Subject: Four-axis SCARA robot arm for our catalogue

Hello,

We sell assembly equipment from a catalogue to small factories and workshops. They ask for a four-axis SCARA arm that they can bolt down and maintain themselves. We expect to sell 1,000 a year. The arm, without its cabinet, should cost us no more than about 3,000 euros to build.

It must reach 700 mm and carry 10 kg. The spindle's end has to work from 100 mm above the mounting face to 150 mm below it, at least 120° to each side, and as close as 260 mm to the column's axis. With light parts we want 5 m/s across, 1 m/s up and down and 600°/s of spindle turn. It may be slower with 10 kg, but tell us how much. Repeatability at the spindle should be ±0.03 mm. Two people lift it into place, so 30 kg is the limit.

Our pedestals have four M8 holes on a 150 mm square, and two 6 mm dowels 114 mm apart, 3 mm inside the line of the front pair. Our grippers clamp on a 25 mm h7 spindle end with a flat, and a 16 mm hose runs up through it. On the arm they need two 6 mm air lines and a dozen signals.

Our cabinet runs on 220 V single phase and holds the motor drivers and the safety circuit. Its cables should plug in at the back of the base. The arm works indoors in dry air; IP20 is enough.

Three things come from complaints about other arms. The load must not drop when the power fails. The arm must still know its position after weeks switched off, and the owner must be able to change any battery without losing it. A wrong program must end on a mechanical stop, in both arm joints and in the vertical travel.

Regards,
Product manager, assembly equipment

## Design

**What 10 kg at 700 mm asks**

The payload weighs 98 N. At full reach it adds 10 × 0.7² = 4.9 kg m² about the first joint, J1. The arm itself adds about as much again (estimate). With the elbow square, J1's swing throws the outer arm outward, and the second joint, J2, has to hold it. That load limits the speed with 10 kg.

I split the reach into links of 425 and 275 mm. With the elbow folded to 150°, the spindle comes in to 232 mm from the column.

**Where the motion comes from**

| Choice | Taken | Rejected, and why |
|---|---|---|
| Vertical travel | A sliding quill at the arm's end | Lifting the whole arm: about 16 kg more to raise than the payload (estimate), against 1.1 kg for the quill |
| Lift and turn | One ball screw spline with two driven nuts | A separate screw beside a spline: two shafts and a yoke between them |
| J1, J2 gears | Strain wave units | Planetary gears: 3 arcmin of play is 0.6 mm at 700 mm |
| J2 motor | On the elbow | In the base, with belts along the arm; the 1.13 kg motor adds only 1.13 × 0.425² = 0.2 kg m² |
| J4 gear | Planetary gearbox and belt | A third strain wave unit: dearer, and play here doesn't move the spindle's axis |
| Leads | A conduit over the arm | Through the joints: the motors stand on those axes |

**Four axes, and what limits each**

| Axis | Drive | Need | Available |
|---|---|---|---|
| J1 | 750 W, 80:1 | About 10 kg m² stretched with 10 kg (estimate) | 82 N m rated, 178 peak: 18 rad/s² |
| J2 | 400 W, 50:1 | About 32 N m (estimate) at 230°/s of J1, 10 kg, elbow square | 33 N m rated |
| J3, lift | 200 W, belt 30:44, lead 25 mm | 11.1 kg × 9.81 = 109 N | 0.64 × 44/30 × 2π/0.025 × 0.9 = 210 N |
| J4, turn | 100 W, 20:1, belt 20:44 | A 0.2 kg m² part at 44 rad/s² takes 8.8 N m | 250 N of belt pull × 35 mm = 8.8 N m |

The gears limit J1 and J2, not the motors. Each gear turns on its own crossed roller bearing, so the arms need no others. Sixteen M4 screws on a 102 mm circle carry J1's 178 N m by friction: 178/0.051/16 = 220 N each. At 4 N m of tightening each clamps about 5 kN, which holds some 750 N.

J3's motor has a spring brake of 1.5 N m. Through belt and screw it holds about 550 N, five times the load. With the screw nut held, the load can still try to turn the quill down through it, with 109 × 0.025/2π = 0.43 N m. Only the friction of J4's gearbox and motor would resist that, so J4's motor has a spring brake as well. It needs 0.43/44 = 0.01 N m and has 0.3. The brake makes the motor 34 mm longer, and the cover rises over it in a hump. J1 and J2 turn about upright axes, so nothing falls there and they have no brake.

**A quill that lifts and turns**

The quill is 25 mm across with an 18 mm bore, which passes the hose. Its stroke is 300 mm, and its end travels from 119.5 mm above the mounting face to 180.5 mm below it. The screw nut lifts it and the spline nut turns it. When J4 turns, the screw nut turns with it to keep the height.

At the bottom the quill hangs 345 mm out of the spline nut. A side force of 100 N bends it there by FL³/3EI = 0.5 mm, so heavy parts need time to settle.

**Stops outside the working range**

A screw head under the inner arm meets a buffered post on the base at 132.3°, just past the 132° limit. Two screws on the inner arm meet a buffered lug under the outer arm at 150.8°. Clamp collars with rubber rings end the quill's travel 1.5 mm above and 1 mm below its stroke. J4 has no stop.

At 450°/s the arm alone brings ½ × 5 × 7.85² = 154 J to J1's post, and 3 mm of rubber stops that with 154/0.003 = 51 kN, more than an M8 screw bears. J1 needs a buffer of longer travel, at the cost of some swing beyond 120°. Those 12° give only 0.21 × 86 = 18 mm at the post's radius, and still 154/0.018 = 8.6 kN on average, so the buffer, post and screws have to be worked out together for full speed, as have J2's buffer and the collars.

**Castings, sheet and bar at 1,000 a year**

The castings weigh about 8 kg together (estimate). In iron, 2.7 times as dense, the robot would pass 35 kg, so they are aluminium. Gravity dies suit the volume, and they accept the sand core that the hollow base needs; pressure dies would not. Sheet parts are laser cut and need no press tools.

| Pieces | Material | Process |
|---|---|---|
| Base, inner arm, outer arm chassis, nose housing | A356 | Gravity die cast with 1.5° draft; seats machined |
| Cover, tail cover | PC-ABS | Injection moulded, 3 mm wall |
| Bottom plate, rear panel, user panel, lead bracket | DC01, 1.5 and 2 mm | Laser cut; the last two bent |
| Conduit plate, motor plates | S235, 4 and 5 mm | Laser cut |
| Inner arm cover | 5052-H32, 1.5 mm | Laser cut |
| J1 flange, stop posts | C45 | Turned |
| Stop collars | Stainless 303 | Turned, slit |
| Nut seat | 6061-T6 | Milled |
| Nut pulleys | 6061-T6 | Turned from toothed pulley stock |
| Bumpers | NBR | Die cut |
| Encoder board | FR4 | Etched, populated |

Motors, reducers, gearbox, ball screw spline, belts, driving pulleys, conduit and connectors are bought.

**Leads across a turning elbow**

Twelve leads and hoses cross to the outer arm, among them two 6 mm air tubes and a 15-way user cable. Their sections fill 41% of the conduit's 23 mm bore. A bush grips them at each end, and between the bushes they lie loose and share the twist from J1 and J2 over about 0.9 m.

The conduit ends on a bent panel that stands on the chassis. The cover has a slot out through its tail, so with the arm stretched it lifts off past the conduit, with everything plugged in. The price is a second moulding that fills the slot.

**Position without power**

Each motor has an absolute encoder. A 2.6 Ah cell behind the rear panel feeds their turn counters with 0.2 mA: 13,000 hours switched off. The board has a second cell socket, so the new cell goes in before the old one comes out. The leads behind the panel lie in loops and let it come back 100 mm.

**Assembly and service**

1. J1's motor, flange and reducer go into the base from above as one set. The inner arm follows.
2. The outer arm is built on the bench. The quill goes up through both nuts, and only then is the screw nut's seat tightened and are the belts tensioned.
3. The outer arm is bolted on from below. Harness, covers and rear panel follow.

Either joint motor comes out with its wave generator still on the shaft, J1's from below with the robot unbolted. Unbolted it tips toward the arm, so the arms are first strapped to the column, one person holds the robot while another takes out the bolts, and both lay it on its side. The arms are not dowelled to their gears, so the joints are zeroed again after a refit, with a 3 mm gauge in milled notches.

**Check against the brief**

The model that follows doesn't have stops worked out for full speed yet, and it can't be released without them.

| Target | Verdict |
|---|---|
| Reach 700 mm | Met: 425 + 275 |
| Payload 10 kg | Met at reduced speed: J3 lifts 210 N against 109 N, and J2 sets the speed |
| Height band +100 to -150 mm | Met: +119.5 to -180.5 |
| Swing 120°, inner radius 260 mm | Met: 132°, of which J1's longer buffer may take what lies beyond 120°, and 232 mm |
| 5 m/s across, light parts | Motor speed allows 450°/s × 0.7 m = 5.5 m/s; the gears at that speed are to be tested |
| Speed with 10 kg | Elbow square: J1 at 230°/s, about 2 m/s, but not shown yet: J2's 32 of 33 N m is an estimate. It has to be worked out from the outer arm's weighed mass, and J1 slowed if it comes out higher |
| 1 m/s lift, 600°/s turn | Met on motor speed: 1.12 m/s, 684°/s |
| ±0.03 mm | To be tested |
| 30 kg | Met: 24 kg |
| Pedestal, gripper and hose | Met: M8 holes on a 150 mm square, dowels 114 mm apart and 3 mm inside the front pair; 25 mm h7 end with a flat; 18 mm bore for the 16 mm hose |
| Air lines and signals | Met: two and 15 |
| 220 V cabinet, rear plugs, IP20 | Met: 220 V motors, sockets on the rear panel, and a gap round the quill under 10 mm, where IP20 allows 12.5 |
| Load held without power | Met by these sums, and to be tested: J3's brake holds 550 N against 109 N, and J4's has 0.3 N m against the 0.01 N m it needs |
| Position kept, battery change | Met by layout; to be tried on the first unit |
| Mechanical stops | Present on all three, but not met at J1, whose stop is too weak at full speed; J2's buffer and the collars are still to be worked out, then full-speed impact to be tested on all three |
| 3,000 euros | Not costed; served by J4's planetary gearbox, gravity dies and laser-cut sheet. Quotes for castings and bought parts have to be added up before release |

Weak spots still open:
- J1 and J2 reach top speed at 6,000 rpm, which is high for greased strain wave gears. 5 m/s from J1 alone takes 5,460 rpm; if the gear maker's limit is lower, J2 has to turn along with J1 to make up the rest.
- J4's gearbox play leaves 3/2.2 = 1.4 arcmin at the spindle, or 0.04 mm at 100 mm off its axis. You have yet to tell us whether your grippers can take that; if not, the gearbox must have less play.
- The quill has no seals and is greased by hand, at an interval still to be worked out.
- The life of the twisting leads is to be tested.

design.py (build123d, millimetres) builds the pieces and their assembly, and ends with product, the parts list, where each made piece names the folder of its shop programs. Its other words: bodies: what moves as one, the first standing still; joins: how the copies of a body hold; joints: a tree, each at 0 in the pose drawn; couples: gears, screws, belts and cables; cables: drawn only; order: each copy with the way it comes from, and how far; show: about six seconds of the product at work; stands: false if it is held, hung or bolted down; mounted: what a wall, door or bench holds; yearly: how many are made in a year; spec: the ratings, loads, sizes and flows of such a product; drives: what moves each axis; tools: tool points with their payload; unit: two parts of one bought reducer or screw. Part 1 of 4:

FILE: design.py
"""Four-axis SCARA robot: 700 mm reach, 10 kg payload, 24 kg."""
import math
from collections import namedtuple
from functools import cache

from build123d import *
from build123d.topology import SkipClean


# ---------------------------------------------------------------- axes
INNER_LINK, OUTER_LINK = 425, 275
J1_POSE, J2_POSE = -100, 100  # from the stretched arm, which points to -x
J1_RANGE, J2_RANGE, J4_RANGE = 132, 150, 360  # the controller's limits; J1 and J2 meet their buffers within a degree more, and J4 has no stop
J3_STROKE = 300
INNER_Z, OUTER_Z = 185, 250  # undersides of the two arms

# ---------------------------------------------------------------- shop sizes
DRAFT, STOCK, LEAD_IN = 1.5, 1.5, 0.5  # castings' draft and machining stock; a seat's lead-in
EDGE_BREAK = 0.4  # on the castings' milled edges that a hand meets
PITCH = {3: 0.5, 4: 0.7, 5: 0.8, 6: 1, 8: 1.25}
CLEARANCE = {3: 3.4, 4: 4.5, 5: 5.5, 6: 6.6, 8: 9}
HEAD = {3: 5.5, 4: 7, 5: 8.5, 6: 10, 8: 13}  # ISO 4762
COUNTERBORE = {3: 6.5, 4: 7.5, 5: 9.5, 6: 11}
KEY = {3: 2.5, 4: 3, 5: 4, 6: 5, 8: 6}
SINK_D = 9  # countersink for ISO 10642 M4
THIN, SHEET, PLATE, MOTOR_PLATE = 1.5, 2, 4, 5  # sheet and plate
SLIP, TIGHT, SQUEEZE = 0.02, 0.02, 0.3  # off a pilot that slides into an H7 bore; interference of a ground press fit, and of rubber
CLINCH = {3: (4.2, 6.3, 1.5), 4: (5.4, 7.9, 2)}  # self-clinching nuts: hole, body, height
STANDOFF_D, STANDOFF_L = 4.2, 8  # self-clinching standoffs M3
SLEEVE_D, SLEEVE_L, SLEEVE_IN, SLEEVE_OUT = 8, 8, 5, 3.3  # hollow dowels round screws; depths of their H7 seats in the chassis and in its mate
ZERO_W, ZERO_NOTCH, ZERO_GROOVE = 3, (3, 5), (7, 1)  # an arm joint is at zero when a 3 mm gauge stands in its notch and its groove: length, depth


def polar(d, angles, x=0):
    return [(x + d / 2 * math.cos(math.radians(a)), d / 2 * math.sin(math.radians(a))) for a in angles]


def bolt_circle(d, count, start=0, x=0):
    return polar(d, [start + 360 * k / count for k in range(count)], x)


def both_sides(*points):
    return [(x, side * y) for x, y in points for side in (1, -1)]


def slope(degrees):
    return math.tan(math.radians(degrees))


# ---------------------------------------------------------------- bought drives
Motor = namedtuple("Motor", "frame pilot pcd screw flange shaft shaft_l stator_l brake_l encoder_l key key_l")
J1_MOTOR = Motor(80, 70, 90, 6, 8, 19, 35, 78, 0, 22, 6, 14)  # 750 W
J2_MOTOR = Motor(60, 50, 70, 5, 7, 14, 30, 70, 0, 22, 5, 10)  # 400 W
J3_MOTOR = Motor(60, 50, 70, 5, 7, 14, 30, 52, 28, 22, 5, 10)  # 200 W with brake
J4_MOTOR = Motor(40, 30, 46, 4, 5, 8, 25, 50, 34, 20, 0, 0)  # 100 W with brake, flat on the shaft
PILOT_L, SHAFT_FLAT, SOCKET = 3, 0.5, (8, 16, 12)  # pilot's length; a motor socket's height, width and length
POWER_NOSE, ENCODER_NOSE = (12, 6), 8  # one is too wide and the other too high for the wrong socket

# J4's two-stage planetary gearbox; its input hub is locked on the motor's shaft through a hole in the case
Gearbox = namedtuple("Gearbox", "ratio frame pilot pcd screw shaft shaft_l length key key_l")
GEARBOX = Gearbox(20, 42, 35, 50, 4, 13, 26, 68, 5, 16)
GEARBOX_ENDS, GEARBOX_THREAD, CARRIER, INPUT_HUB, HUB_SCREW_Z = (14, 44), 8, (30, 18, 30), (20, 41, 63), 53  # diameter, from, to
SUN = (8, 22)  # diameter, and how far down into the carrier it reaches

# Hat-type strain wave units, each on its own crossed roller bearing; z = 0 is the circular spline's face
Gear = namedtuple("Gear", "ratio od spline_d teeth_d length brim ring_from teeth_from teeth_to screw ring_pcd spline_pcd spline_screws seals")
J1_GEAR = Gear(80, 110, 85, 63, 33.5, 3, 9.5, 1, 13, 4, 102, 77, 16, (66, 92))  # size 25
J2_GEAR = Gear(50, 90, 70, 50, 29, 2.5, 10, 1, 11, 3, 84, 62, 16, (53, 74))  # size 20
J1_RING_HOLES = polar(J1_GEAR.ring_pcd, [quarter + a for quarter in range(0, 360, 90) for a in (0, 30, 45, 60)])
J2_RING_HOLES = bolt_circle(J2_GEAR.ring_pcd, 12, 15)
CORD, CORD_GROOVE = 1.5, (2.1, 1.15)  # O-rings, and their grooves' width and depth
J1_WAY = J1_GEAR.teeth_d - 0.5  # each motor comes out with its wave generator on it: J1's through this bore, J2's through its pilot's
J1_PILOT_RING, J2_PILOT_RING, J2_RING_STEP = (66, CORD), (J2_MOTOR.pilot, 1), (52.8, 0.75)  # O-rings at the motors' pilots; J2's lies in a step
WEB, WASHER, SMALL_WASHER = 3, {4: (9, 0.8), 5: (10, 1)}, (8, 0.5)  # a wave generator's end wall; ISO 7089 washers, and ISO 7092 for M4

# HTD 5M belt drives; the driving pulleys are bought with flanges, and both driven ones are made from one pulley stock
BELT_PITCH, BELT_W, BELT_LAND, BELT_BACK = 5, 15, 0.57, 1.17  # land and back are measured from the pitch line
GROOVE_R, GROOVE_DEPTH, GROOVE_FLANK, TOOTH_TIP_R, DRIVEN_TEETH = 1.53, 2.16, 6, 0.45, 44  # the HTD 5M groove
Stage = namedtuple("Stage", "belt_teeth driver hub hub_l flange")
J3_BELT = Stage(110, 30, 30, 8, 1.5)
J4_BELT = Stage(66, 20, 23, 7.5, 1)


def pitch_radius(teeth):
    return teeth * BELT_PITCH / (2 * math.pi)


def centre_distance(stage):
    r1, r2 = pitch_radius(stage.driver), pitch_radius(DRIVEN_TEETH)
    free = stage.belt_teeth * BELT_PITCH - math.pi * (r1 + r2)
    return (free + math.sqrt(free ** 2 - 8 * (r2 - r1) ** 2)) / 4


def spline_holes(gear):
    return bolt_circle(gear.spline_pcd, gear.spline_screws, 180 / gear.spline_screws)


def motor_holes(motor):
    return bolt_circle(motor.pcd, 4 if motor.frame > 40 else 2, 45)


# ---------------------------------------------------------------- base (origin: J1 on the table)
BASE_TOP, BASE_FRONT, BASE_REAR, BASE_HALF, BASE_CORNER, BASE_EDGE, BASE_SHOULDER = 168, -58.5, 134, 64, 50, 6, 8
BASE_WALL, BASE_DECK, BASE_FLOOR, BASE_LIP = 7, 14, 14, 10
COLLAR_D, COLLAR_FROM, COLLAR_CONE, COLLAR_BLEND = 135, 151, 12, 16  # the collar runs into the column by a hollow blend
FOOT_FRONT, FOOT_REAR, FOOT_HALF, FOOT_T, FOOT_CORNER, FOOT_FILLET = -59, 140, 85, 12, 8, 4
FOOT_SQUARE, FOOT_FIRST, FOOT_SEAT, FOOT_SPOT, FOOT_NOTCH = 150, -47, 9.5, 17, 21  # four M8 on a 150 square, spot-faced in cast notches
FOOT_HOLES = both_sides((FOOT_FIRST, FOOT_SQUARE / 2), (FOOT_FIRST + FOOT_SQUARE, FOOT_SQUARE / 2))
(DOWEL_HOLE, DOWEL_SLOT), DOWEL_D, DOWEL_PLAY = both_sides((-44, 57)), 6, 3  # for ISO 2338 dowels, H7: a hole, and a slot that points to it
RELIEF_HALF, RELIEF = 63, 1  # the foot stands on two strips
RECESS = 4.5  # depth at which the bottom covers lie
BOTTOM_INSET, BOTTOM_SCREWS, BOTTOM_THREAD = 5, both_sides((0, 53), (58, 53), (116, 53)), 8
REAR_OPENING, REAR_PANEL, REAR_Z = (84, 116), (110, 136), 86  # rear opening and its panel: width, height; their middle
REAR_SCREWS = [(u, v) for v in (-60, 0, 60) for u in (-49, 49)]  # across and up from the panel's middle
CONDUIT_X, TOP_PLATE = 111.5, (40, 94)
CONDUIT_OPENING = (37, 62, 9)  # its sides keep the gland's nut from turning, and a driver reaches the earth screws through it
TOP_SCREWS = both_sides((-11, 39), (11, 39))  # from the conduit's axis
J1_STOP_R, POST_ANGLE = 86, 37
POSTS, POST_D, POST_H, POST_EDGE = polar(2 * J1_STOP_R, (POST_ANGLE, -POST_ANGLE)), 19, 15, 1  # J1's stops: a buffer cap over a steel post and its screw's head
POST_FLANGE, POST_NECK, POST_BORE = 2.5, 6, 8.5
EARTH_LUGS, EARTH_SPOT, EARTH_Z = both_sides((122, 6.5), (122, 19.5)), 12, BASE_FLOOR - 1  # spot-faced on the lip inside the rear wall, and left bare

# J1 flange: the bright ring, which carries the motor below and the circular spline above
FLANGE_H, FLANGE_EDGE = 11.5, 1.2
SPIGOT_D, SPIGOT_PLAY, SPIGOT_L, FLANGE_SEAT = 108, 0.15, 8, 2
FLANGE_SCREWS, FLANGE_CBORE, FLANGE_THREAD = bolt_circle(120, 8, 22.5), 5.5, 11.5
J1_CBORE, J1_MOTOR_THREAD, J1_PILOT_DEPTH = 8.5, 10, PILOT_L + CORD_GROOVE[1]  # the spline's screws lie above the motor's pilot
J1_GEAR_Z, J1_MOTOR_Z = BASE_TOP + FLANGE_H - FLANGE_SEAT, BASE_TOP - SPIGOT_L

# Rear panel's fittings, across and up from its middle
POWER_AT, SIGNAL_AT, USER_AT = (20, -38), (-25, -41), (-18, -8)
REAR_AIR, CELL_AT = [(11, -10), (32, -10)], (30, 30)
BOARD, BOARD_AT, BOARD_T = (48, 44), (-15, 30), 1.6
BOARD_HOLES, BOARD_CORNER = both_sides((-20, 18), (20, 18)), 2
BOARD_PLUGS = {"cabinet": (0, -15.5), "J1": (-10.5, -6), "J2": (10.5, -6), "J3": (-10.5, 3), "J4": (10.5, 3), "cell": (11, 18), "next cell": (11, 12)}
CELL_D, CELL_L, CLIP_BORE, CLIP_T, CLIP_REACH = 14.5, 50.5, 14, 1.2, 13  # ER14505 and its clip
LEDGE_D, LEDGE_L = 6, 20  # the nylon spacer that the cell stands on

# ---------------------------------------------------------------- inner arm (origin: J1 at its underside, x to J2)
ARM_H, ARM_J1_R, ARM_J2_R, ARM_EDGE = 52, 61, 52.5, 2.5
ARM_WALL, ARM_RIB, ARM_FILLET, ARM_HUB_DECK, ARM_WELL_R, ARM_J2_DECK = 7, 6, 4.5, 8, 46.5, 13
ARM_SEAT = J1_GEAR_Z + J1_GEAR.length - INNER_Z
ARM_CBORE, ARM_CBORE_D, ARM_J2_SEAT = 5, SMALL_WASHER[0] + 0.5, 2
ARM_POST_R, ARM_STOP_PAD = 6, 30  # the cover's post under J2; the underside of the pad for the J2 stops
ARM_NODES = [(115, 45), (172, -44), (229, 43), (286, -42), (343, 41)]  # corners of the zigzag rib
ARM_COVER_SCREWS = [*ARM_NODES, (115, -45), (343, -41), (INNER_LINK, 0)]
ARM_COVER_FROM, ARM_COVER_INSET, ARM_COVER_THREAD = 103, 4, 8
J1_STOP, STOP_THREAD, STOP_BOSS = [(J1_STOP_R, 0)], 14.5, 18  # the boss stands in a web from wall to wall
J2_STOPS = both_sides((INNER_LINK - 64, 15.3))

# ---------------------------------------------------------------- outer arm (origin: J2 at its underside, x to the quill)
BAND_H, TAIL_R, NOSE_X, NOSE_R, NOSE_FLAT, FLANK_R = 68, 63.5, 336, 46, 21, 1000
RIM, FLOOR, TUB_FILLET = 8, 7, 4
J2_GEAR_Z = INNER_Z + ARM_H - ARM_J2_SEAT + J2_GEAR.length - OUTER_Z
J2_MOTOR_Z, J2_BOSS_R, J2_ROOM, J2_CBORE = 31, 45, (94, 5.5), 4
PILLAR, PILLAR_THREAD, PAD_THREAD = 13, 10, 11  # screw pillars; depths of M4 and M5 threads
J4_THREAD, NOSE_THREAD, SEAT_THREAD = 9, 14.5, 18.5  # for J4's plate, the nose housing and the nut seat
FINS = (71, 121, 24, 7.5)  # under the floor: from, to, half width, depth
LUG_AT, LUG_D, LUG_H, LUG_ROOM, J2_BUFFER_D = (58.5, 0), 19, 11, 27.5, 24  # J2's stop lug and the buffer round it
FIN_COUNT, FIN_PITCH, FIN_GAP, FIN_DEPTH = 10, 4.7, 2.5, 6
J3_X, J4_X = OUTER_LINK - centre_distance(J3_BELT), OUTER_LINK - centre_distance(J4_BELT)
J3_PLATE_Z, J4_PLATE_Z, SLOT_TRAVEL, SLOT_WIDTH, EYE_D = 58, 14, 5, 5, 5
J3_PLATE, J3_SLOTS, J3_EYES = (68, 110), both_sides((-20, 48), (20, 48)), both_sides((-26, 37))
J4_PLATE, J4_SLOTS, J4_EYES = (50, 90), both_sides((-11, 38), (11, 38)), both_sides((-18, 27))
J3_BELT_Z, J4_BELT_Z = 42, -2.5  # J4's belt lies in the nose housing's lobe
WELL_R, WELL_END_R, WELL_DEPTH = 38, 21.5, 13  # room for that belt, round the quill and round the gearbox's pulley
SEAT_SCREWS, SEAT_PLATE, SEAT_T, SEAT_H = both_sides((-22, 46), (30, 46)), (88, 104), 8, 33  # from the quill
COVER_SCREWS, TAIL_SCREW = both_sides((229, 61), (-10, 50)), (-57.7, 0)

# Nose housing, the teal casting (origin: the quill at the arm's underside)
NOSE_UPPER, NOSE_LOWER, NOSE_STEP, NOSE_SNOUT = (86.5, 17.5), (81.5, 31.5), (66, 34.5), (58.5, 45.5)  # diameter, depth
LOBE_END, LOBE_HALF, LOBE_CORNER, LOBE_RAMP = -109, 22, 8, (-92, -42)
NOSE_LUGS, NOSE_LUG_R, NOSE_LUG_T, SIDE_LUG_W = both_sides((0, 49), (-99, 30)), 6.5, 7, 25
NOSE_BRIM = (1.2, 6.5, 7)  # the flared band at the joint: how far it stands out, its depth and its slope
NOSE_PAD, NOSE_MARK = (42, 20), (2.4, 9)  # flat pad on the front: its x and width; J4's zero groove in it: width, and where it ends
NOSE_ROOM, NOSE_LEDGE, NOSE_MOUTH, NOSE_SPOT, LEDGE_THREAD = 75, -19.5, 44, 8, 7.5

# Cover (origin: J2 at the band's top)
COVER_WALL, COVER_DRAFT, COVER_INSET, COVER_BLEND = 3, 1, 6.1, 5
ROOF_H, ROOF_KNEE, ROOF_FALL, FACET_DROP, NOSE_BEVEL = 133, 94, 18, 56, 11
ROOF_ROWS = [(-70, 37, 67), (0, 37, 67), (ROOF_KNEE, 40, 81), (345, 52, 94)]  # x, half width of the roof and of the facet's foot
FACET_SCOOP, RECESS_R, RECESS_FLOOR = 2, 6.5, 3.5
COVER_FILLET, SMALL_FILLET = COVER_WALL / 2, 1  # where walls meet; in the turret's step, and round the recesses' floors and mouths
TURRET = [(36.5, 52), (26, 96), (24.5, 96), (24.2, 110)]  # radius, height
TURRET_BORE = 44  # the upper collar passes it
HUMP, HUMP_CORNER, HUMP_Z = (64, 68), 10, (70, 128)  # over J4's motor and its encoder plug: length and width; from inside the roof to its top

# User panel: a bent bridge on the chassis, under the cover's window. It carries the conduit, and stays when the cover is lifted.
# The window runs out through the tail, so the cover comes off past the conduit when the arm is stretched; the tail cover fills that slot, and stays too.
WINDOW_FROM, WINDOW_SLOPE, WINDOW_HALF = -21, 60, 24.5  # along the flat from J2; down the slope from the knee
TAIL_GAP, TAIL_RECESS, TAIL_ROOF_SCREW = 0.3, 6, (-26, 0)
SLOT_LEAN = 3  # the slot's edges, along which the halves of both covers' moulds shut
ROOF_SCREWS, SLOPE_SCREWS = both_sides((24, 28.5), (80, 28.5)), both_sides((66, 28.5))
PANEL_AIR, LAMP_X, DSUB_S, BUTTON_S = both_sides((77, 12)), 37, 22, 47
PANEL_HALF, PANEL_REAR, PANEL_FRONT, PANEL_FOOT, BEND_R = 33.5, -34, 168, 17, 2
PANEL_LEG, PANEL_EAR, PANEL_EARTH = 18, 60, (0, 63)  # half widths of the rear leg and the front foot; earth screw on the rear leg
REAR_FOOT_SCREWS, FRONT_FOOT_SCREWS = both_sides((-44.5, 11)), both_sides((157, 54))
LEAD_CLIP_BORE, LEAD_CLIP_WALL, LEAD_CLIP_FOOT, LEAD_CLIP_W = 4, 2, 1, 12  # DIN 3016, under the front foot's screws: they hold J4's leads off the front leg's edges
SHELF_Z, BRACKET_TOP, BRACKET_SCREWS = 88, 110, [(-9, 102), (9, 102)]  # the leads are gripped on this shelf, and are free to twist above it

# Quill: a ball screw spline (heights from the outer arm's underside)
QUILL_D, QUILL_BORE, QUILL_LEAD, QUILL_FROM, QUILL_TO = 25, 18, 25, -130.5, 445  # tool end 25 h7
CIRCLIP_Z, CIRCLIP_GROOVE = 442, (23.9, 1.3)  # DIN 471, behind the upper collar
CIRCLIP_T, CIRCLIP_BACK, CIRCLIP_LUG, CIRCLIP_GAP = 1.2, 3, 4.4, 4.2
QUILL_GROOVE, SPLINE_ANGLES, TOOL_FLAT, TOOL_L = (1.8, 13.2), (75, 105, 255, 285), (10, 10, 1), 31
SPLINE_NUT_D, SPLINE_NUT_END = 42, -85
SPLINE_RING_D, SPLINE_RING_L, SPLINE_FLANGE, SPLINE_RING_SCREWS = 58, 10, (74, 7), bolt_circle(66, 8, 22.5)  # the rotary spline nut's own bearing
NUT_D, NUT_SCREWS, NUT_THREAD, NUT_PILOT = 50, bolt_circle(39, 6), 9, (30, 2)  # the end of each nut that takes a pulley
BALL_NUT_Z, BALL_NUT_L = 70, 58
NUT_RING_D, NUT_RING_L, NUT_FLANGE, NUT_RING_SCREWS, RING_THREAD = 66, 21, (86, 7), bolt_circle(75, 6, 30), 11
STOP_D, STOP_H, STOP_SLIT, STOP_SCREW_R, BUMPER = 39, 10, 1.5, 16, (34, 3)
STOP_GRIP, STOP_CBORE = 4.75, 7.5  # from the slit's middle to the screw's head, and that head's seat
QUILL_WAY, BUMPER_BORE = QUILL_D + 1.5, QUILL_D - 0.4  # the bumpers are stretched onto the quill

# Driven pulleys
PULLEY_FACE, PULLEY_LEAD_IN, PILOT_EDGE = BELT_W + 2, 1, 0.4
J3_PULLEY_Z, SPLINE_NUT_Z = J3_BELT_Z - PULLEY_FACE / 2, J4_BELT_Z - PULLEY_FACE / 2
J3_PULLEY_L, J3_PULLEY_GRIP, J4_PULLEY_GRIP = BALL_NUT_Z - J3_PULLEY_Z, 23, 13  # grips: from a screw's head to the nut

# Conduit and its fittings, M32 x 1.5
CONDUIT_D = 28.5  # size 23, after its bore; it is corrugated, and drawn smooth
FITTING_BORE, FITTING_AF = 25, 41
GLAND_HEX, GLAND_H, GLAND_D = 15, 38, 38
FITTING_NECK, LEAD_BUSH = 12, (19.5, 8, 29, 2)  # threads' length; the bush's bore, length and flange
ELBOW_COLLAR, ELBOW_HEX, ELBOW_PIVOT, ELBOW_LEAN, ELBOW_NUT = (40, 16), 7, 30, 50, (46, 14, 36)
CONDUIT_ARCH = [(-21, 332, 106), (-43, 446, 88), (150, 603, 0), (289, 568, -27)]  # from the gland toward J2, height, climb in degrees

# Panel fittings: thread, pitch, nut across flats, nut height
Fitting = namedtuple("Fitting", "d pitch af nut")
CONDUIT, POWER, SIGNAL = Fitting(32, 1.5, 36, 4), Fitting(28, 1.5, 33, 4), Fitting(20, 1.5, 24, 4)
LAMP, BUTTON, AIR = Fitting(16, 1, 19, 3), Fitting(12, 0.75, 14, 2.5), Fitting(12, 1, 14, 3)
DSUB_CUT, DSUB_SCREWS, DSUB_FRAME, JACK_L = (11, 27), both_sides((0, 16.65)), 5, 12  # D-sub 15, shell A, on a raised frame
SOCKET_BACK, LAMP_BACK, BUTTON_BACK, AIR_BACK, DSUB_BACK = 14, 15.5, 12, 8.5, 4  # behind the panel
PLUG_L, HARNESS_PLUG_L, TAG_T = 7, 12, 0.8  # bodies of a motor's plug and of those behind the rear panel; an earth tag's thickness

UP = (Align.CENTER, Align.CENTER, Align.MIN)


# ---------------------------------------------------------------- features that many pieces share
def boss(d, z0, z1, at=((0, 0),), mode=Mode.ADD, on=Plane.XY):
    """Round bosses between two heights over a plane."""
    with Locations(*[on.location * Pos(x, y, min(z0, z1)) for x, y in at]):
        Cylinder(d / 2, abs(z1 - z0), align=UP, mode=mode)


def bore(d, z0, z1, at=((0, 0),), on=Plane.XY):
    boss(d, z0, z1, at, Mode.SUBTRACT, on)


def seat(d, mouth, floor, at=((0, 0),), lead_in=LEAD_IN):
    """A fitting bore with its lead-in at the mouth."""
    way = math.copysign(lead_in, floor - mouth)
    with Locations(*at):
        add(Solid.revolve(section((0, mouth), (d / 2 + lead_in, mouth), (d / 2, mouth + way), (d / 2, floor), (0, floor)), 360, Axis.Z), mode=Mode.SUBTRACT)


def tapped(m, mouth, end, at):
    """Blind threads, drilled three pitches deeper."""
    core, floor = (m - PITCH[m]) / 2, end + math.copysign(3 * PITCH[m], end - mouth)
    with Locations(*at):
        add(Solid.revolve(section((0, mouth), (m / 2, mouth), (m / 2, end), (core, end), (core, floor), (0, floor)), 360, Axis.Z), mode=Mode.SUBTRACT)


def section(*points):
    """A half section (radius, height) to revolve about z."""
    return Face(Wire.make_polygon([(r, 0, z) for r, z in points]))


def side_view(y, *points):
    """An outline (x, height), to extrude along y."""
    return Face(Wire.make_polygon([(x, y, z) for x, z in points]))


def drafted(outline, z0, z1, draft=DRAFT, edge=0):
    """Bodies that taper from an outline at z0 to z1, where their edge is rounded."""
    bodies = []
    for face in outline.faces():
        face = face if face.normal_at().Z * (z1 - z0) > 0 else -face
        body = Solid.extrude_taper(face.moved(Pos(0, 0, z0)), (0, 0, z1 - z0), draft)
        end = min(body.faces(), key=lambda f: abs(f.center().Z - z1))
        bodies.append(body.fillet(edge, end.edges()) if edge else body)
    return bodies


def shifted(points, dx):
    return [(x + dx, y) for x, y in points]


def hull_points(r1, r2, length):
    """Corners of the straight flanks between two round ends on the x axis."""
    s = (r1 - r2) / length
    c = math.sqrt(1 - s * s)
    return [(r1 * s, -r1 * c), (length + r2 * s, -r2 * c), (length + r2 * s, r2 * c), (r1 * s, r1 * c)]


def link_plan(r1, r2, length):
    a, b, c, d = hull_points(r1, r2, length)
    with BuildSketch() as plan:
        with BuildLine():
            Line(a, b)
            ThreePointArc(b, (length + r2, 0), c)
            Line(c, d)
            ThreePointArc(d, (-r1, 0), a)
        make_face()
    return plan.sketch


def rounded(length, width, r, at=(0, 0)):
    with BuildSketch() as plan:
        with Locations(at):
            RectangleRounded(length, width, r)
    return plan.sketch


def circles(d, at=((0, 0),)):
    with BuildSketch() as plan:
        with Locations(*at):
            Circle(d / 2)
    return plan.sketch


def slot(width, length, at, angle=90):
    with BuildSketch() as plan:
        with Locations(at):
            SlotCenterToCenter(length, width, rotation=angle)
    return plan.sketch


def hexagon(af):
    with BuildSketch() as plan:
        RegularPolygon(af / 2, 6, major_radius=False, rotation=30)
    return plan.sketch


def prism(outline, z0, z1, mode=Mode.ADD, on=Plane.XY):
    extrude(outline.moved(on.location * Pos(0, 0, z0)), amount=z1 - z0, dir=on.z_dir, mode=mode)


def zero_mark(start, end, z0, z1):
    """A milled groove along the x axis."""
    prism(slot(ZERO_W, abs(end - start), ((start + end) / 2, 0), 0), z0, z1, Mode.SUBTRACT)


# ================================================================ base
REAR = Plane((BASE_REAR, 0, REAR_Z), x_dir=(0, 1, 0), z_dir=(1, 0, 0))
TOP_RECESS = rounded(TOP_PLATE[0] + 1, TOP_PLATE[1] + 1, 6.5, (CONDUIT_X, 0))
TOP_OPENING = rounded(*CONDUIT_OPENING, (CONDUIT_X, 0))
REAR_DSUB_SCREWS = [(USER_AT[0] + v, USER_AT[1] + u) for u, v in DSUB_SCREWS]
CELL_LEDGE = (CELL_AT[0], CELL_AT[1] - (CELL_L + LEDGE_D) / 2)
STANDOFFS = [(BOARD_AT[0] + u, BOARD_AT[1] + v) for u, v in BOARD_HOLES] + [(CELL_AT[0] - CLIP_REACH, CELL_AT[1]), CELL_LEDGE]


def base_plan(front, rear, half, front_r, rear_r):
    """The base is cast on its side, so its ends have their draft from the middle plane."""
    lean = half * slope(DRAFT)
    with BuildSketch() as plan:
        Polygon((front, 0), (front + lean, -half), (rear - lean, -half), (rear, 0), (rear - lean, half), (front + lean, half), align=None)
        fillet([v for v in plan.vertices() if v.X < 0 and abs(v.Y) > 1], front_r)
        fillet([v for v in plan.vertices() if v.X > rear - lean - 0.1 and abs(v.Y) > 1], rear_r)
    return plan.sketch


def base_slab(low, high, half):
    """A slab across the base, low to high at its edges and thicker in the middle by the draft."""
    rise, wide = half * slope(DRAFT), 2 * half
    ends = [(0, low - rise), (wide, low + rise), (wide, high - rise), (0, high + rise), (-wide, high - rise), (-wide, low + rise)]
    return Solid.extrude(Face(Wire.make_polygon([(-200, y, z) for y, z in ends])), (400, 0, 0))


def column_plan(inset):
    return base_plan(BASE_FRONT + inset, BASE_REAR + STOCK + BASE_HALF * slope(DRAFT) - inset, BASE_HALF - inset, BASE_CORNER - inset, max(BASE_EDGE, inset / 2))


def bottom_plan(inset):
    front, rear, half = BASE_FRONT + inset + 1, BASE_REAR - inset, BASE_HALF - inset
    with BuildSketch() as plan:
        with Locations(((front + rear) / 2, 0)):
            Rectangle(rear - front, 2 * half)
        fillet(plan.vertices().group_by(Axis.X)[0], BASE_CORNER - inset)
        fillet(plan.vertices().group_by(Axis.X)[-1], 14 - inset / 2)
    return plan.sketch


def foot_notches():
    """Shallow seats round the bolts, open to the sides, and at the front also ahead."""
    r = FOOT_NOTCH / 2
    lean = 3 * r * slope(2 * DRAFT)
    with BuildSketch() as plan:
        for x, y in FOOT_HOLES:
            out = 1 if y > 0 else -1
            front, rear, inner, outer = x - r - (FOOT_NOTCH if x < 0 else 0), x + r, y - out * r, y + out * 2 * r
            notch = Face(Wire.make_polygon([(front, inner), (rear, inner), (rear + lean, outer), (front - lean, outer)][::out]))
            add(notch.fillet_2d(r - 0.5, notch.vertices()))
    with BuildPart() as notches:
        prism(plan.sketch, 0, 2 * FOOT_T)
        add(base_slab(-FOOT_T, FOOT_SEAT + STOCK / 2, FOOT_HALF), mode=Mode.SUBTRACT)
    return notches.part


def base_foot():
    def at_column(edge):
        x, y, z = edge.center()
        return FOOT_T < z < FOOT_T + 3 and BASE_FRONT - 1 < x < FOOT_REAR and 0 < abs(y) < BASE_HALF + 0.1 and edge.length < 300

    with BuildPart() as foot:
        add(base_slab(-FOOT_T, FOOT_T, FOOT_HALF))
        prism(column_plan(0), 0, COLLAR_FROM)
        fillet(foot.edges().filter_by(at_column), FOOT_FILLET)
        prism(base_plan(FOOT_FRONT, FOOT_REAR, FOOT_HALF, FOOT_CORNER, FOOT_CORNER), -FOOT_T, BASE_TOP, Mode.INTERSECT)
        add(base_slab(-STOCK, 2 * FOOT_T, FOOT_HALF), mode=Mode.INTERSECT)
    return foot.part


@cache
def base_outside():
    high, r, cone = BASE_TOP + STOCK + 2, COLLAR_D / 2, COLLAR_FROM - COLLAR_BLEND
    with BuildSketch(Plane.XZ) as collar:
        with BuildLine():
            Polyline((r, COLLAR_FROM), (r, high), (0, high), (0, cone), (r - COLLAR_CONE, cone))
            RadiusArc((r - COLLAR_CONE, cone), (r, COLLAR_FROM), 2 * COLLAR_BLEND)
        make_face()
        fillet(collar.vertices().group_by(Axis.X)[-1].sort_by(Axis.Y)[0], FOOT_FILLET)
    with BuildPart() as base:
        prism(column_plan(0), 1.5 * FOOT_T, high)
        with BuildSketch(Plane.YZ):  # the shoulders are cast round
            with Locations((0, high)):
                RectangleRounded(2 * BASE_HALF, 2 * BASE_TOP, BASE_SHOULDER, align=(Align.CENTER, Align.MAX))
        extrude(amount=2 * BASE_REAR, both=True, mode=Mode.INTERSECT)
        revolve(collar.sketch, Axis.Z)
        add(base_slab(0, BASE_TOP + STOCK, r), mode=Mode.INTERSECT)
        add(base_foot())
        add(foot_notches(), mode=Mode.SUBTRACT)
    return base.part


@cache
def base_core():
    """The room inside, with the three openings through which the sand core is held."""
    with BuildPart() as core:
        prism(column_plan(BASE_WALL), BASE_FLOOR, BASE_TOP - BASE_DECK)
        fillet(core.edges().group_by(Axis.Z)[0] + core.edges().group_by(Axis.Z)[-1], 3)
        prism(bottom_plan(BASE_WALL + BASE_LIP), -25, 2 * FOOT_T)
        boss(SPIGOT_D - 2 * STOCK - 3, BASE_TOP - 2 * BASE_DECK, BASE_TOP + 25)
        prism(rounded(*REAR_OPENING, 10), -2 * BASE_WALL, 25, on=REAR)
    return core.part


@cache
def base_casting():
    with BuildPart() as casting:
        add(base_outside())
        add(base_core(), mode=Mode.SUBTRACT)
    return casting.part


def make_base():
    with BuildPart() as base:
        add(base_casting())
        split(bisect_by=Plane.XY, keep=Keep.TOP)
        split(bisect_by=Plane.XY.offset(BASE_TOP), keep=Keep.BOTTOM)
        with Locations((BASE_REAR, 0, FOOT_T + FOOT_FILLET)):  # the rear face is milled above the foot
            Box(20, 200, 200, align=(Align.MIN, Align.CENTER, Align.MIN), mode=Mode.SUBTRACT)
        Box(400, 2 * RELIEF_HALF, 2 * RELIEF, mode=Mode.SUBTRACT)
        prism(bottom_plan(BOTTOM_INSET), 0, RECESS, Mode.SUBTRACT)
        tapped(4, RECESS, RECESS + BOTTOM_THREAD, BOTTOM_SCREWS)
        bore(4, RECESS, BASE_FLOOR, EARTH_LUGS)
        bore(EARTH_SPOT, EARTH_Z, BASE_FLOOR + 3, EARTH_LUGS)
        bore(CLEARANCE[8], 0, FOOT_T, FOOT_HOLES)
        bore(FOOT_SPOT, FOOT_SEAT, 2 * FOOT_T, FOOT_HOLES)
        bore(DOWEL_D, 0, FOOT_T + FOOT_FILLET, [DOWEL_HOLE])
        prism(slot(DOWEL_D, DOWEL_PLAY, DOWEL_SLOT), 0, FOOT_T + FOOT_FILLET, Mode.SUBTRACT)
        seat(SPIGOT_D, BASE_TOP, BASE_TOP - BASE_DECK - 3)
        tapped(5, BASE_TOP, BASE_TOP - FLANGE_THREAD, FLANGE_SCREWS)
        bore(8, BASE_TOP, BASE_TOP - BASE_DECK - 3, POSTS)
        prism(TOP_RECESS, BASE_TOP - PLATE, BASE_TOP, Mode.SUBTRACT)
        prism(TOP_OPENING, BASE_TOP - BASE_DECK - 3, BASE_TOP, Mode.SUBTRACT)
        bore(4, BASE_TOP, BASE_TOP - BASE_DECK, shifted(TOP_SCREWS, CONDUIT_X))
        bore(4, 0, -BASE_WALL - 0.5, REAR_SCREWS, REAR)
    return base.part


def make_bottom_plate():
    with BuildPart() as plate:
        prism(bottom_plan(BOTTOM_INSET + 0.5), 0, THIN)
        bore(CLEARANCE[4], 0, THIN, BOTTOM_SCREWS)
    return plate.part


def make_conduit_plate():
    with BuildPart() as plate:
        prism(rounded(*TOP_PLATE, 6), 0, PLATE)
        bore(CONDUIT.d + 0.3, 0, PLATE)
        with Locations(*[(x, y, PLATE) for x, y in TOP_SCREWS]):
            CounterSinkHole(CLEARANCE[4] / 2, SINK_D / 2, counter_sink_angle=90)
    return plate.part


def make_rear_panel():
    with BuildPart() as panel:
        prism(rounded(*REAR_PANEL, 6), 0, SHEET)
        bore(CLEARANCE[4], 0, SHEET, REAR_SCREWS)
        for fitting, at in ((POWER, [POWER_AT]), (SIGNAL, [SIGNAL_AT]), (AIR, REAR_AIR)):
            bore(fitting.d + 0.3, 0, SHEET, at)
        prism(rounded(*DSUB_CUT[::-1], 2, USER_AT), 0, SHEET, Mode.SUBTRACT)
        bore(CLEARANCE[3], 0, SHEET, REAR_DSUB_SCREWS)
        bore(STANDOFF_D, 0, SHEET, STANDOFFS)
    return panel.part


def make_encoder_board():
    with BuildPart() as board:
        prism(rounded(*BOARD, BOARD_CORNER), 0, BOARD_T)
        bore(3.2, 0, BOARD_T, BOARD_HOLES)
    return board.part


def make_j1_flange():
    """z = 0 lies on the base."""
    r, spigot, top = COLLAR_D / 2, (SPIGOT_D - SPIGOT_PLAY) / 2, FLANGE_H - FLANGE_SEAT
    with BuildPart() as flange:
        revolve(section((0, -SPIGOT_L), (spigot - LEAD_IN, -SPIGOT_L), (spigot, LEAD_IN - SPIGOT_L), (spigot, 0), (r - LEAD_IN, 0), (r, LEAD_IN),
                        (r, FLANGE_H - FLANGE_EDGE), (r - FLANGE_EDGE, FLANGE_H), (0, FLANGE_H)), Axis.Z)
        seat(J1_GEAR.spline_d, FLANGE_H, top)
        seat(J1_MOTOR.pilot, -SPIGOT_L, J1_PILOT_DEPTH - SPIGOT_L)
        seat(J1_WAY, J1_PILOT_DEPTH - SPIGOT_L, top)
        zero_mark(r - ZERO_GROOVE[0], r + ZERO_W, FLANGE_H - ZERO_GROOVE[1], FLANGE_H)
        bore(CLEARANCE[5], 0, FLANGE_H, FLANGE_SCREWS)
        bore(COUNTERBORE[5], FLANGE_H - FLANGE_CBORE, FLANGE_H, FLANGE_SCREWS)
        bore(CLEARANCE[4], -SPIGOT_L, top, spline_holes(J1_GEAR))
        bore(COUNTERBORE[4], -SPIGOT_L, J1_CBORE - SPIGOT_L, spline_holes(J1_GEAR))
        tapped(6, -SPIGOT_L, J1_MOTOR_THREAD - SPIGOT_L, motor_holes(J1_MOTOR))
    return flange.part


def make_stop_post():
    with BuildPart() as post:
        boss(POST_D, 0, POST_FLANGE)
        boss(HEAD[8], POST_FLANGE, POST_NECK)
        chamfer(post.edges().sort_by(Axis.Z)[-1], LEAD_IN)
        bore(POST_BORE, 0, POST_NECK)
    return post.part


# ================================================================ inner arm
def arm_plan(inset):
    return link_plan(ARM_J1_R - inset, ARM_J2_R - inset, INNER_LINK)


def arm_cover_plan(inset):
    with BuildSketch() as plan:
        add(arm_plan(inset))
        split(bisect_by=Plane.YZ.offset(ARM_COVER_FROM + inset - ARM_COVER_INSET))
        fillet(plan.vertices().group_by(Axis.X)[0], 14 - inset)
    return plan.sketch


def arm_pockets():
    """Between the two hubs the arm is a channel, braced against twisting by a zigzag rib."""
    with BuildSketch() as plan:
        add(arm_plan(ARM_WALL))
        Circle(ARM_J1_R + 1, mode=Mode.SUBTRACT)
        with Locations((INNER_LINK, 0)):
            Circle(ARM_J2_R + 0.5, mode=Mode.SUBTRACT)
        for a, b in zip(ARM_NODES, ARM_NODES[1:]):
            SlotCenterPoint([(p + q) / 2 for p, q in zip(a, b)], b, ARM_RIB, mode=Mode.SUBTRACT)
        with Locations(*[(x, y + math.copysign(4, y)) for x, y in ARM_COVER_SCREWS if y]):
            SlotCenterToCenter(8, 14, rotation=90, mode=Mode.SUBTRACT)
        with Locations(*J1_STOP):
            Circle(STOP_BOSS / 2, mode=Mode.SUBTRACT)
            Rectangle(ARM_WALL, 2 * ARM_J1_R, mode=Mode.SUBTRACT)
    return Sketch([Face(face.outer_wire().offset_2d(-ARM_FILLET).offset_2d(ARM_FILLET)) for face in plan.faces()])


@cache
def inner_arm_casting():
    deck, lean = ARM_H - ARM_J2_DECK, (ARM_H - ARM_J2_DECK + STOCK) * slope(DRAFT)
    well = section((0, -STOCK), (ARM_WELL_R, -STOCK), (ARM_WELL_R - lean, deck), (ARM_POST_R + lean, deck), (ARM_POST_R, RECESS - STOCK), (0, RECESS - STOCK))
    well = well.fillet_2d(2.5, well.vertices().group_by(Axis.Z)[-1])
    with BuildPart() as arm:
        add(drafted(arm_plan(-STOCK * slope(DRAFT)), -STOCK, ARM_H, edge=ARM_EDGE))
        add(drafted(arm_pockets(), -STOCK, ARM_H - ARM_WALL, edge=2.5), mode=Mode.SUBTRACT)
        add(drafted(circles(J1_GEAR.od - 2 * STOCK), -STOCK, ARM_SEAT - STOCK, edge=2.5), mode=Mode.SUBTRACT)
        add(drafted(circles(J1_GEAR.spline_d), 0, ARM_H - ARM_HUB_DECK, edge=5), mode=Mode.SUBTRACT)
        add(drafted(rounded(24, 2 * J2_STOPS[0][1] + 17, 8, (J2_STOPS[0][0] + 3.5, 0)), ARM_H - ARM_WALL + 1, ARM_STOP_PAD))
        add(Solid.revolve(well, 360, Axis.Z).moved(Pos(INNER_LINK, 0, 0)), mode=Mode.SUBTRACT)
    return arm.part


ARM_J2_HOLES, ARM_J2_SPOT = shifted(J2_RING_HOLES, INNER_LINK), ARM_H - ARM_J2_DECK + 1
J2_ZERO = [INNER_LINK - TAIL_R + side * ZERO_GROOVE[0] / 2 for side in (-1, 1)]


def make_inner_arm():
    with BuildPart() as arm:
        add(inner_arm_casting())
        split(bisect_by=Plane.XY, keep=Keep.TOP)
        seat(J1_GEAR.od, 0, ARM_SEAT)
        bore(CLEARANCE[4], ARM_SEAT, ARM_H, J1_RING_HOLES)
        bore(ARM_CBORE_D, ARM_H - ARM_CBORE, ARM_H, J1_RING_HOLES)
        zero_mark(-ARM_J1_R - ZERO_W, ZERO_NOTCH[0] - ARM_J1_R, 0, ZERO_NOTCH[1])
        zero_mark(*J2_ZERO, ARM_H - ZERO_GROOVE[1], ARM_H)
        prism(arm_cover_plan(ARM_COVER_INSET), 0, RECESS, Mode.SUBTRACT)
        tapped(4, RECESS, RECESS + ARM_COVER_THREAD, ARM_COVER_SCREWS)
        tapped(8, 0, STOP_THREAD, J1_STOP)
        seat(J2_GEAR.od, ARM_H, ARM_H - ARM_J2_SEAT, [(INNER_LINK, 0)])
        bore(CLEARANCE[3], ARM_J2_SPOT, ARM_H, ARM_J2_HOLES)
        bore(COUNTERBORE[3], RECESS, ARM_J2_SPOT, ARM_J2_HOLES)
        tapped(8, ARM_H, ARM_H - STOP_THREAD, J2_STOPS)
    return arm.part


def make_inner_arm_cover():
    with BuildPart() as cover:
        prism(arm_cover_plan(ARM_COVER_INSET + 0.5), 0, THIN)
        bore(CLEARANCE[4], 0, THIN, ARM_COVER_SCREWS)
    return cover.part


# ================================================================ outer arm
def band_plan(inset):
    """A round tail, bowed flanks, and a flat nose between two round corners."""
    nose = Vector(NOSE_X - NOSE_R, NOSE_FLAT)
    a, b, along = FLANK_R - TAIL_R, FLANK_R - NOSE_R, nose.normalized()
    reach = (a * a - b * b + nose.length ** 2) / (2 * nose.length)
    centre = along * reach + Vector(along.Y, -along.X) * math.sqrt(a * a - reach * reach)
    tail, corner = [centre + (p - centre).normalized() * (FLANK_R - inset) for p in (Vector(), nose)]
    front, across = Vector(NOSE_X - inset, NOSE_FLAT), lambda p: Vector(p.X, -p.Y)
    with BuildSketch() as plan:
        with BuildLine():
            ThreePointArc(tail, (inset - TAIL_R, 0), across(tail))
            RadiusArc(across(tail), across(corner), inset - FLANK_R)
            RadiusArc(across(corner), across(front), inset - NOSE_R)
            Line(across(front), front)
            RadiusArc(front, corner, inset - NOSE_R)
            RadiusArc(corner, tail, inset - FLANK_R)
        make_face()
    return plan.sketch


J3_SCREWS, J4_SCREWS = shifted(J3_SLOTS, J3_X), shifted(J4_SLOTS, J4_X)
SEAT_POSTS, NOSE_SCREWS = shifted(SEAT_SCREWS, OUTER_LINK), shifted(NOSE_LUGS, OUTER_LINK)
FIN_X = [(FINS[0] + FINS[1]) / 2 + FIN_PITCH * (k - (FIN_COUNT - 1) / 2) for k in range(FIN_COUNT)]
FOOT_PAD = rounded(30, 36, 6, (-52, 0))
PAD_FROM, PAD_MARGIN = LUG_AT[0] - LUG_D / 2 - 1, 2  # the margin lets a chamfer mill pass the ribs
UNDER_PAD = rounded(FINS[1] + PAD_MARGIN - PAD_FROM, 2 * (FINS[2] + PAD_MARGIN), 4, ((PAD_FROM + FINS[1] + PAD_MARGIN) / 2, 0))  # left as cast round the ribs and the stop lug
BELT_WELL = link_plan(WELL_END_R, WELL_R, OUTER_LINK - J4_X).moved(Pos(J4_X - OUTER_LINK, 0))  # from the quill
NOSE_DOWELS, SEAT_DOWELS = NOSE_LUGS[:2], SEAT_SCREWS[::3]
MILLED_PADS = [(rounded(J2_MOTOR.frame + 40, J2_MOTOR.frame + 14, 18, (-3, 0)), J2_MOTOR_Z),
               (rounded(J3_PLATE[0] + 12, J3_PLATE[1] + 4, 10, (J3_X, 0)), J3_PLATE_Z),
               (rounded(J4_PLATE[0] + 8, J4_PLATE[1] + 6, 10, (J4_X, 0)), J4_PLATE_Z)]
SEAT_PLAN = rounded(*SEAT_PLATE, 18)


def pillars(points):
    """Screw pillars, each tied to the wall beside it."""
    return [slot(PILLAR, 26, (x, y + math.copysign(13, y))) for x, y in points]


def tub():
    """The chassis's room, open upward, round the pillars and pads that stand on its floor."""
    top, wall = BAND_H + STOCK, RIM + BAND_H * slope(DRAFT)
    with BuildSketch() as plan:
        add(band_plan(wall))
        add(pillars(COVER_SCREWS + SEAT_POSTS + FRONT_FOOT_SCREWS), mode=Mode.SUBTRACT)
    groups = (J3_SCREWS, J3_PLATE_Z), (J4_SCREWS, J4_PLATE_Z), (NOSE_SCREWS[:2], NOSE_THREAD + 4)
    pads = [(outline, height) for points, height in groups for outline in pillars(points)]
    pads += [(circles(2 * J2_BOSS_R), J2_MOTOR_Z), (FOOT_PAD, J2_MOTOR_Z), (circles(2 * TAIL_R - 10), J2_ROOM[1] + FLOOR - STOCK), (circles(PILLAR, NOSE_SCREWS[2:]), J4_PLATE_Z)]
    with BuildPart() as room:
        add(drafted(Face(plan.face().outer_wire().offset_2d(-TUB_FILLET).offset_2d(TUB_FILLET)), top, FLOOR, edge=2))
        add([body for outline, height in pads for body in drafted(outline, height + STOCK, 0, -DRAFT)], mode=Mode.SUBTRACT)
    return room.part


@cache
def chassis_casting():
    start, end, half, depth = FINS
    with BuildPart() as chassis:
        add(drafted(band_plan(-STOCK * slope(DRAFT)), -STOCK, BAND_H + STOCK))
        add(tub(), mode=Mode.SUBTRACT)
        add(drafted(rounded(end - start, 2 * half, 3, ((start + end) / 2, 0)), 0, -depth))
        add(drafted(circles(LUG_D + 2 * STOCK + 0.6, [LUG_AT]), 0, -LUG_H))
        add(drafted(rounded(LUG_D / 2, LUG_D / 2, 2, (start - 1, 0)), 0, 1 - depth))
        add(drafted(circles(J2_ROOM[0] - 2 * STOCK), -STOCK, J2_ROOM[1] - STOCK, edge=2), mode=Mode.SUBTRACT)
        add(drafted(circles(J2_GEAR.spline_d - 2 * STOCK), 0, J2_GEAR_Z - STOCK, edge=2), mode=Mode.SUBTRACT)
        add(drafted(circles(J2_MOTOR.pilot - 2 * STOCK), J2_MOTOR_Z + STOCK, J2_MOTOR_Z - PILOT_L + 0.5, edge=2), mode=Mode.SUBTRACT)
        add(drafted(BELT_WELL.moved(Pos(OUTER_LINK, 0)), FLOOR, -STOCK), mode=Mode.SUBTRACT)
    return chassis.part


def make_outer_arm_chassis():
    with BuildSketch() as underside:
        add(band_plan(-5))
        add(UNDER_PAD, mode=Mode.SUBTRACT)
    with BuildSketch() as round_lug:
        with Locations(LUG_AT):
            Circle(LUG_ROOM / 2)
            Circle(LUG_D / 2, mode=Mode.SUBTRACT)
    with BuildPart() as chassis:
        add(chassis_casting())
        split(bisect_by=Plane.XY.offset(BAND_H), keep=Keep.BOTTOM)
        prism(underside.sketch, -2 * STOCK, 0, Mode.SUBTRACT)
        prism(round_lug.sketch, -LUG_H, 0, Mode.SUBTRACT)
        zero_mark(-TAIL_R - ZERO_W, ZERO_NOTCH[0] - TAIL_R, 0, ZERO_NOTCH[1])
        with Locations(*[(x, 0, FIN_DEPTH - FINS[3]) for x in FIN_X]):  # cooling ribs under the J3 motor
            Box(FIN_GAP, 2 * FINS[2] + 2, FIN_DEPTH, align=(Align.CENTER, Align.CENTER, Align.MAX), mode=Mode.SUBTRACT)
        bore(J2_ROOM[0], 0, J2_ROOM[1])
        seat(J2_GEAR.spline_d, J2_ROOM[1], J2_GEAR_Z)
        tapped(4, 0, NOSE_THREAD, NOSE_SCREWS)
        seat(SLEEVE_D, 0, SLEEVE_IN, shifted(NOSE_DOWELS, OUTER_LINK))
        for outline, height in MILLED_PADS:
            prism(outline, height, BAND_H, Mode.SUBTRACT)
        bore(J2_RING_STEP[0], J2_MOTOR_Z - J2_RING_STEP[1], J2_MOTOR_Z)
        seat(J2_MOTOR.pilot, J2_MOTOR_Z - J2_RING_STEP[1], J2_GEAR_Z, lead_in=0.3)
        bore(CLEARANCE[3], J2_GEAR_Z, J2_MOTOR_Z, spline_holes(J2_GEAR))
        bore(COUNTERBORE[3], J2_MOTOR_Z - J2_CBORE, J2_MOTOR_Z, spline_holes(J2_GEAR))
        tapped(5, J2_MOTOR_Z, J2_MOTOR_Z - PAD_THREAD, motor_holes(J2_MOTOR) + REAR_FOOT_SCREWS)
        tapped(5, BAND_H, BAND_H - PAD_THREAD, FRONT_FOOT_SCREWS)
        tapped(5, BAND_H, BAND_H - SEAT_THREAD, SEAT_POSTS)
        seat(SLEEVE_D, BAND_H, BAND_H - SLEEVE_IN, shifted(SEAT_DOWELS, OUTER_LINK))
        tapped(4, BAND_H, BAND_H - PILLAR_THREAD, COVER_SCREWS + [TAIL_SCREW])
        tapped(4, J3_PLATE_Z, J3_PLATE_Z - PILLAR_THREAD, J3_SCREWS)
        tapped(4, J4_PLATE_Z, J4_PLATE_Z - J4_THREAD, J4_SCREWS)
    return chassis.part

def motor_plate(unit, hole_d, size, thickness, slots, eyes):
    """A spring gauge in the two eyes draws it along its slots to the belt's tension, and its screws lock it there."""
    with BuildPart() as plate:
        prism(rounded(*size, 9), 0, thickness)
        bore(unit.pilot + 0.4, 0, thickness)
        bore(hole_d, 0, thickness, motor_holes(unit))
        bore(EYE_D, 0, thickness, eyes)
        with BuildSketch():
            with Locations(*slots):
                SlotCenterToCenter(SLOT_TRAVEL, SLOT_WIDTH)
        extrude(amount=thickness, mode=Mode.SUBTRACT)
    return plate.part


def make_j3_motor_plate():
    return motor_plate(J3_MOTOR, J3_MOTOR.screw, J3_PLATE, MOTOR_PLATE, J3_SLOTS, J3_EYES)


def make_j4_motor_plate():
    return motor_plate(GEARBOX, CLEARANCE[GEARBOX.screw], J4_PLATE, PLATE, J4_SLOTS, J4_EYES)


def make_nut_seat():
    """Two hollow dowels put it over the spline nut; it is screwed down with the quill in both nuts and the belt slack."""
    with BuildPart() as block:
        prism(SEAT_PLAN, 0, SEAT_T)
        boss(NUT_FLANGE[0], SEAT_T, SEAT_H)
        seat(NUT_RING_D, SEAT_H, 0)
        tapped(5, SEAT_H, SEAT_H - RING_THREAD, NUT_RING_SCREWS)
        bore(CLEARANCE[5], 0, SEAT_T, SEAT_SCREWS)
        seat(SLEEVE_D, 0, SLEEVE_OUT, SEAT_DOWELS)
    return block.part


def tip_radius(teeth):
    return pitch_radius(teeth) - BELT_LAND


@cache
def tooth_plan(teeth):
    """Round-bottomed grooves with flared flanks and rounded tips; one lies on +x."""
    r, flank = tip_radius(teeth), math.radians(GROOVE_FLANK)
    x, y = r - GROOVE_DEPTH + GROOVE_R * (1 - math.sin(flank)), GROOVE_R * math.cos(flank)
    mouth = y + GROOVE_DEPTH * math.tan(flank)
    with BuildSketch() as groove:
        with BuildLine():
            ThreePointArc((x, -y), (r - GROOVE_DEPTH, 0), (x, y))
            Polyline((x, y), (x + GROOVE_DEPTH, mouth), (x + GROOVE_DEPTH, -mouth), (x, -y))
        make_face()
    with BuildSketch() as plan:
        Circle(r)
        with PolarLocations(0, teeth):
            add(groove.sketch, mode=Mode.SUBTRACT)
        fillet([v for v in plan.vertices() if math.hypot(v.X, v.Y) > r - 0.01], TOOTH_TIP_R)
    return plan.sketch


def radial(angle, z):
    """A plane on the axis whose normal points outward."""
    return Plane(Rot(0, 0, angle) * Pos(0, 0, z) * Rot(0, 90, 0))


def nut_pulley(length, grip):
    """z = 0 is the free end, where the belt is led on; the pilot at the other end enters its nut."""
    r, top = tip_radius(DRIVEN_TEETH), length + NUT_PILOT[1]
    with BuildPart() as pulley:
        prism(tooth_plan(DRIVEN_TEETH), 0, PULLEY_FACE)
        revolve(section((r - PULLEY_LEAD_IN, 0), (r + 1, 0), (r + 1, PULLEY_LEAD_IN + 1)), Axis.Z, mode=Mode.SUBTRACT)
        boss(NUT_D, 0, length)
        boss(NUT_PILOT[0] - SLIP, length, top)
        chamfer(pulley.edges().sort_by(Axis.Z)[-1], PILOT_EDGE)
        bore(QUILL_WAY, 0, top)
        bore(CLEARANCE[4], 0, length, NUT_SCREWS)
        bore(COUNTERBORE[4], 0, length - grip, NUT_SCREWS)
    return pulley.part


def make_j3_nut_pulley():
    return nut_pulley(J3_PULLEY_L, J3_PULLEY_GRIP)


def make_j4_nut_pulley():
    return nut_pulley(PULLEY_FACE, J4_PULLEY_GRIP)


def lobe_plan(d, inset=0):
    r, end, half = d / 2 - inset, LOBE_END + inset + (NOSE_UPPER[0] - d) / 2, LOBE_HALF - inset - (NOSE_UPPER[0] - d) / 2
    touch = math.atan2(half, end) - math.acos(r / math.hypot(end, half))
    x, y = r * math.cos(touch), r * math.sin(touch)
    with BuildSketch() as plan:
        with BuildLine():
            ThreePointArc((x, -y), (r, 0), (x, y))
            Polyline((x, y), (end, half), (end, -half), (x, -y))
        make_face()
        fillet(plan.vertices().group_by(Axis.X)[0], LOBE_CORNER - inset / 2)
    return plan.sketch


def under_ramp(lift):
    """What lies below the lobe's sloping belly."""
    (x0, x1), z0, z1 = LOBE_RAMP, lift - NOSE_UPPER[1], lift - NOSE_LOWER[1]
    return Solid.extrude(side_view(-60, (LOBE_END - 5, z0), (x0, z0), (x1, z1), (x1, z1 - 20), (LOBE_END - 5, z1 - 20)), (0, 120, 0))


NOSE_FLOOR = NOSE_LEDGE - SPLINE_RING_L - 0.5


@cache
def nose_housing_casting():
    wall, (pad_x, pad_w), (brim, brim_depth, brim_slope) = 4, NOSE_PAD, NOSE_BRIM
    with BuildSketch() as lugs:
        RectangleRounded(SIDE_LUG_W, 2 * (NOSE_LUGS[0][1] + NOSE_LUG_R), NOSE_LUG_R)
        add(slot(2 * NOSE_LUG_R, 2 * NOSE_LUGS[2][1], (NOSE_LUGS[2][0], 0)))
    with BuildSketch() as hollow:
        offset(BELT_WELL, -wall / 2)
        Circle(NOSE_ROOM / 2 + 1.5 * wall, mode=Mode.SUBTRACT)
        fillet(hollow.vertices().group_by(Axis.X)[-1], 3)
    with BuildSketch() as upper:
        add(lobe_plan(NOSE_UPPER[0]))
        split(bisect_by=Plane.YZ.offset(pad_x), keep=Keep.BOTTOM)
    with BuildPart() as pocket:
        add(drafted(hollow.sketch, STOCK, wall - NOSE_LOWER[1]))
        add(under_ramp(NOSE_UPPER[1] - WELL_DEPTH), mode=Mode.SUBTRACT)
        add(drafted(BELT_WELL, STOCK, -WELL_DEPTH, edge=0.5))
    with BuildPart() as housing:
        add(drafted(lobe_plan(NOSE_LOWER[0] + 0.8), STOCK, -NOSE_LOWER[1], edge=1.5))
        add(under_ramp(0), mode=Mode.SUBTRACT)
        add(drafted(upper.sketch, STOCK, -NOSE_UPPER[1], edge=1))
        add(drafted(rounded(8, pad_w, 1.5, (pad_x - 4, 0)), STOCK, 1 - NOSE_LOWER[1]))
        add(drafted(rounded(NOSE_MARK[0] + 1, NOSE_MARK[0], 1, (pad_x - 0.2, 0)), -NOSE_LOWER[1], -NOSE_MARK[1]), mode=Mode.SUBTRACT)
        add(drafted(lobe_plan(NOSE_UPPER[0] + 2 * brim), STOCK, -brim_depth, brim_slope))
        add(drafted(lugs.sketch, STOCK, -NOSE_LUG_T - 0.5))
        add(drafted(circles(NOSE_STEP[0]), -NOSE_LOWER[1], -NOSE_STEP[1], edge=1))
        add(drafted(circles(NOSE_SNOUT[0]), -NOSE_STEP[1], -NOSE_SNOUT[1], edge=1.5))
        add(pocket.part, mode=Mode.SUBTRACT)
        for d, floor, edge in ((NOSE_ROOM, NOSE_LEDGE + STOCK, 2), (SPLINE_RING_D, NOSE_FLOOR + STOCK, 2), (NOSE_MOUTH, -NOSE_SNOUT[1], 0)):
            add(drafted(circles(d - 2 * STOCK), STOCK, floor, edge=edge), mode=Mode.SUBTRACT)
    return housing.part


def make_nose_housing():
    with BuildPart() as housing:
        add(nose_housing_casting())
        split(bisect_by=Plane.XY, keep=Keep.BOTTOM)
        bore(NOSE_ROOM, 0, NOSE_LEDGE)
        seat(SPLINE_RING_D, NOSE_LEDGE, NOSE_FLOOR)
        bore(NOSE_MOUTH, 0, -NOSE_SNOUT[1])
        tapped(3, NOSE_LEDGE, NOSE_LEDGE - LEDGE_THREAD, SPLINE_RING_SCREWS)
        seat(SLEEVE_D, 0, -SLEEVE_OUT, NOSE_DOWELS)
        bore(CLEARANCE[4], 0, -NOSE_LUG_T, NOSE_LUGS)
        bore(NOSE_SPOT, -NOSE_LUG_T, -NOSE_LUG_T - 1, NOSE_LUGS)
    return housing.part


STOP_SCREW = Plane((STOP_SCREW_R, 0, STOP_H / 2), x_dir=(1, 0, 0), z_dir=(0, 1, 0))
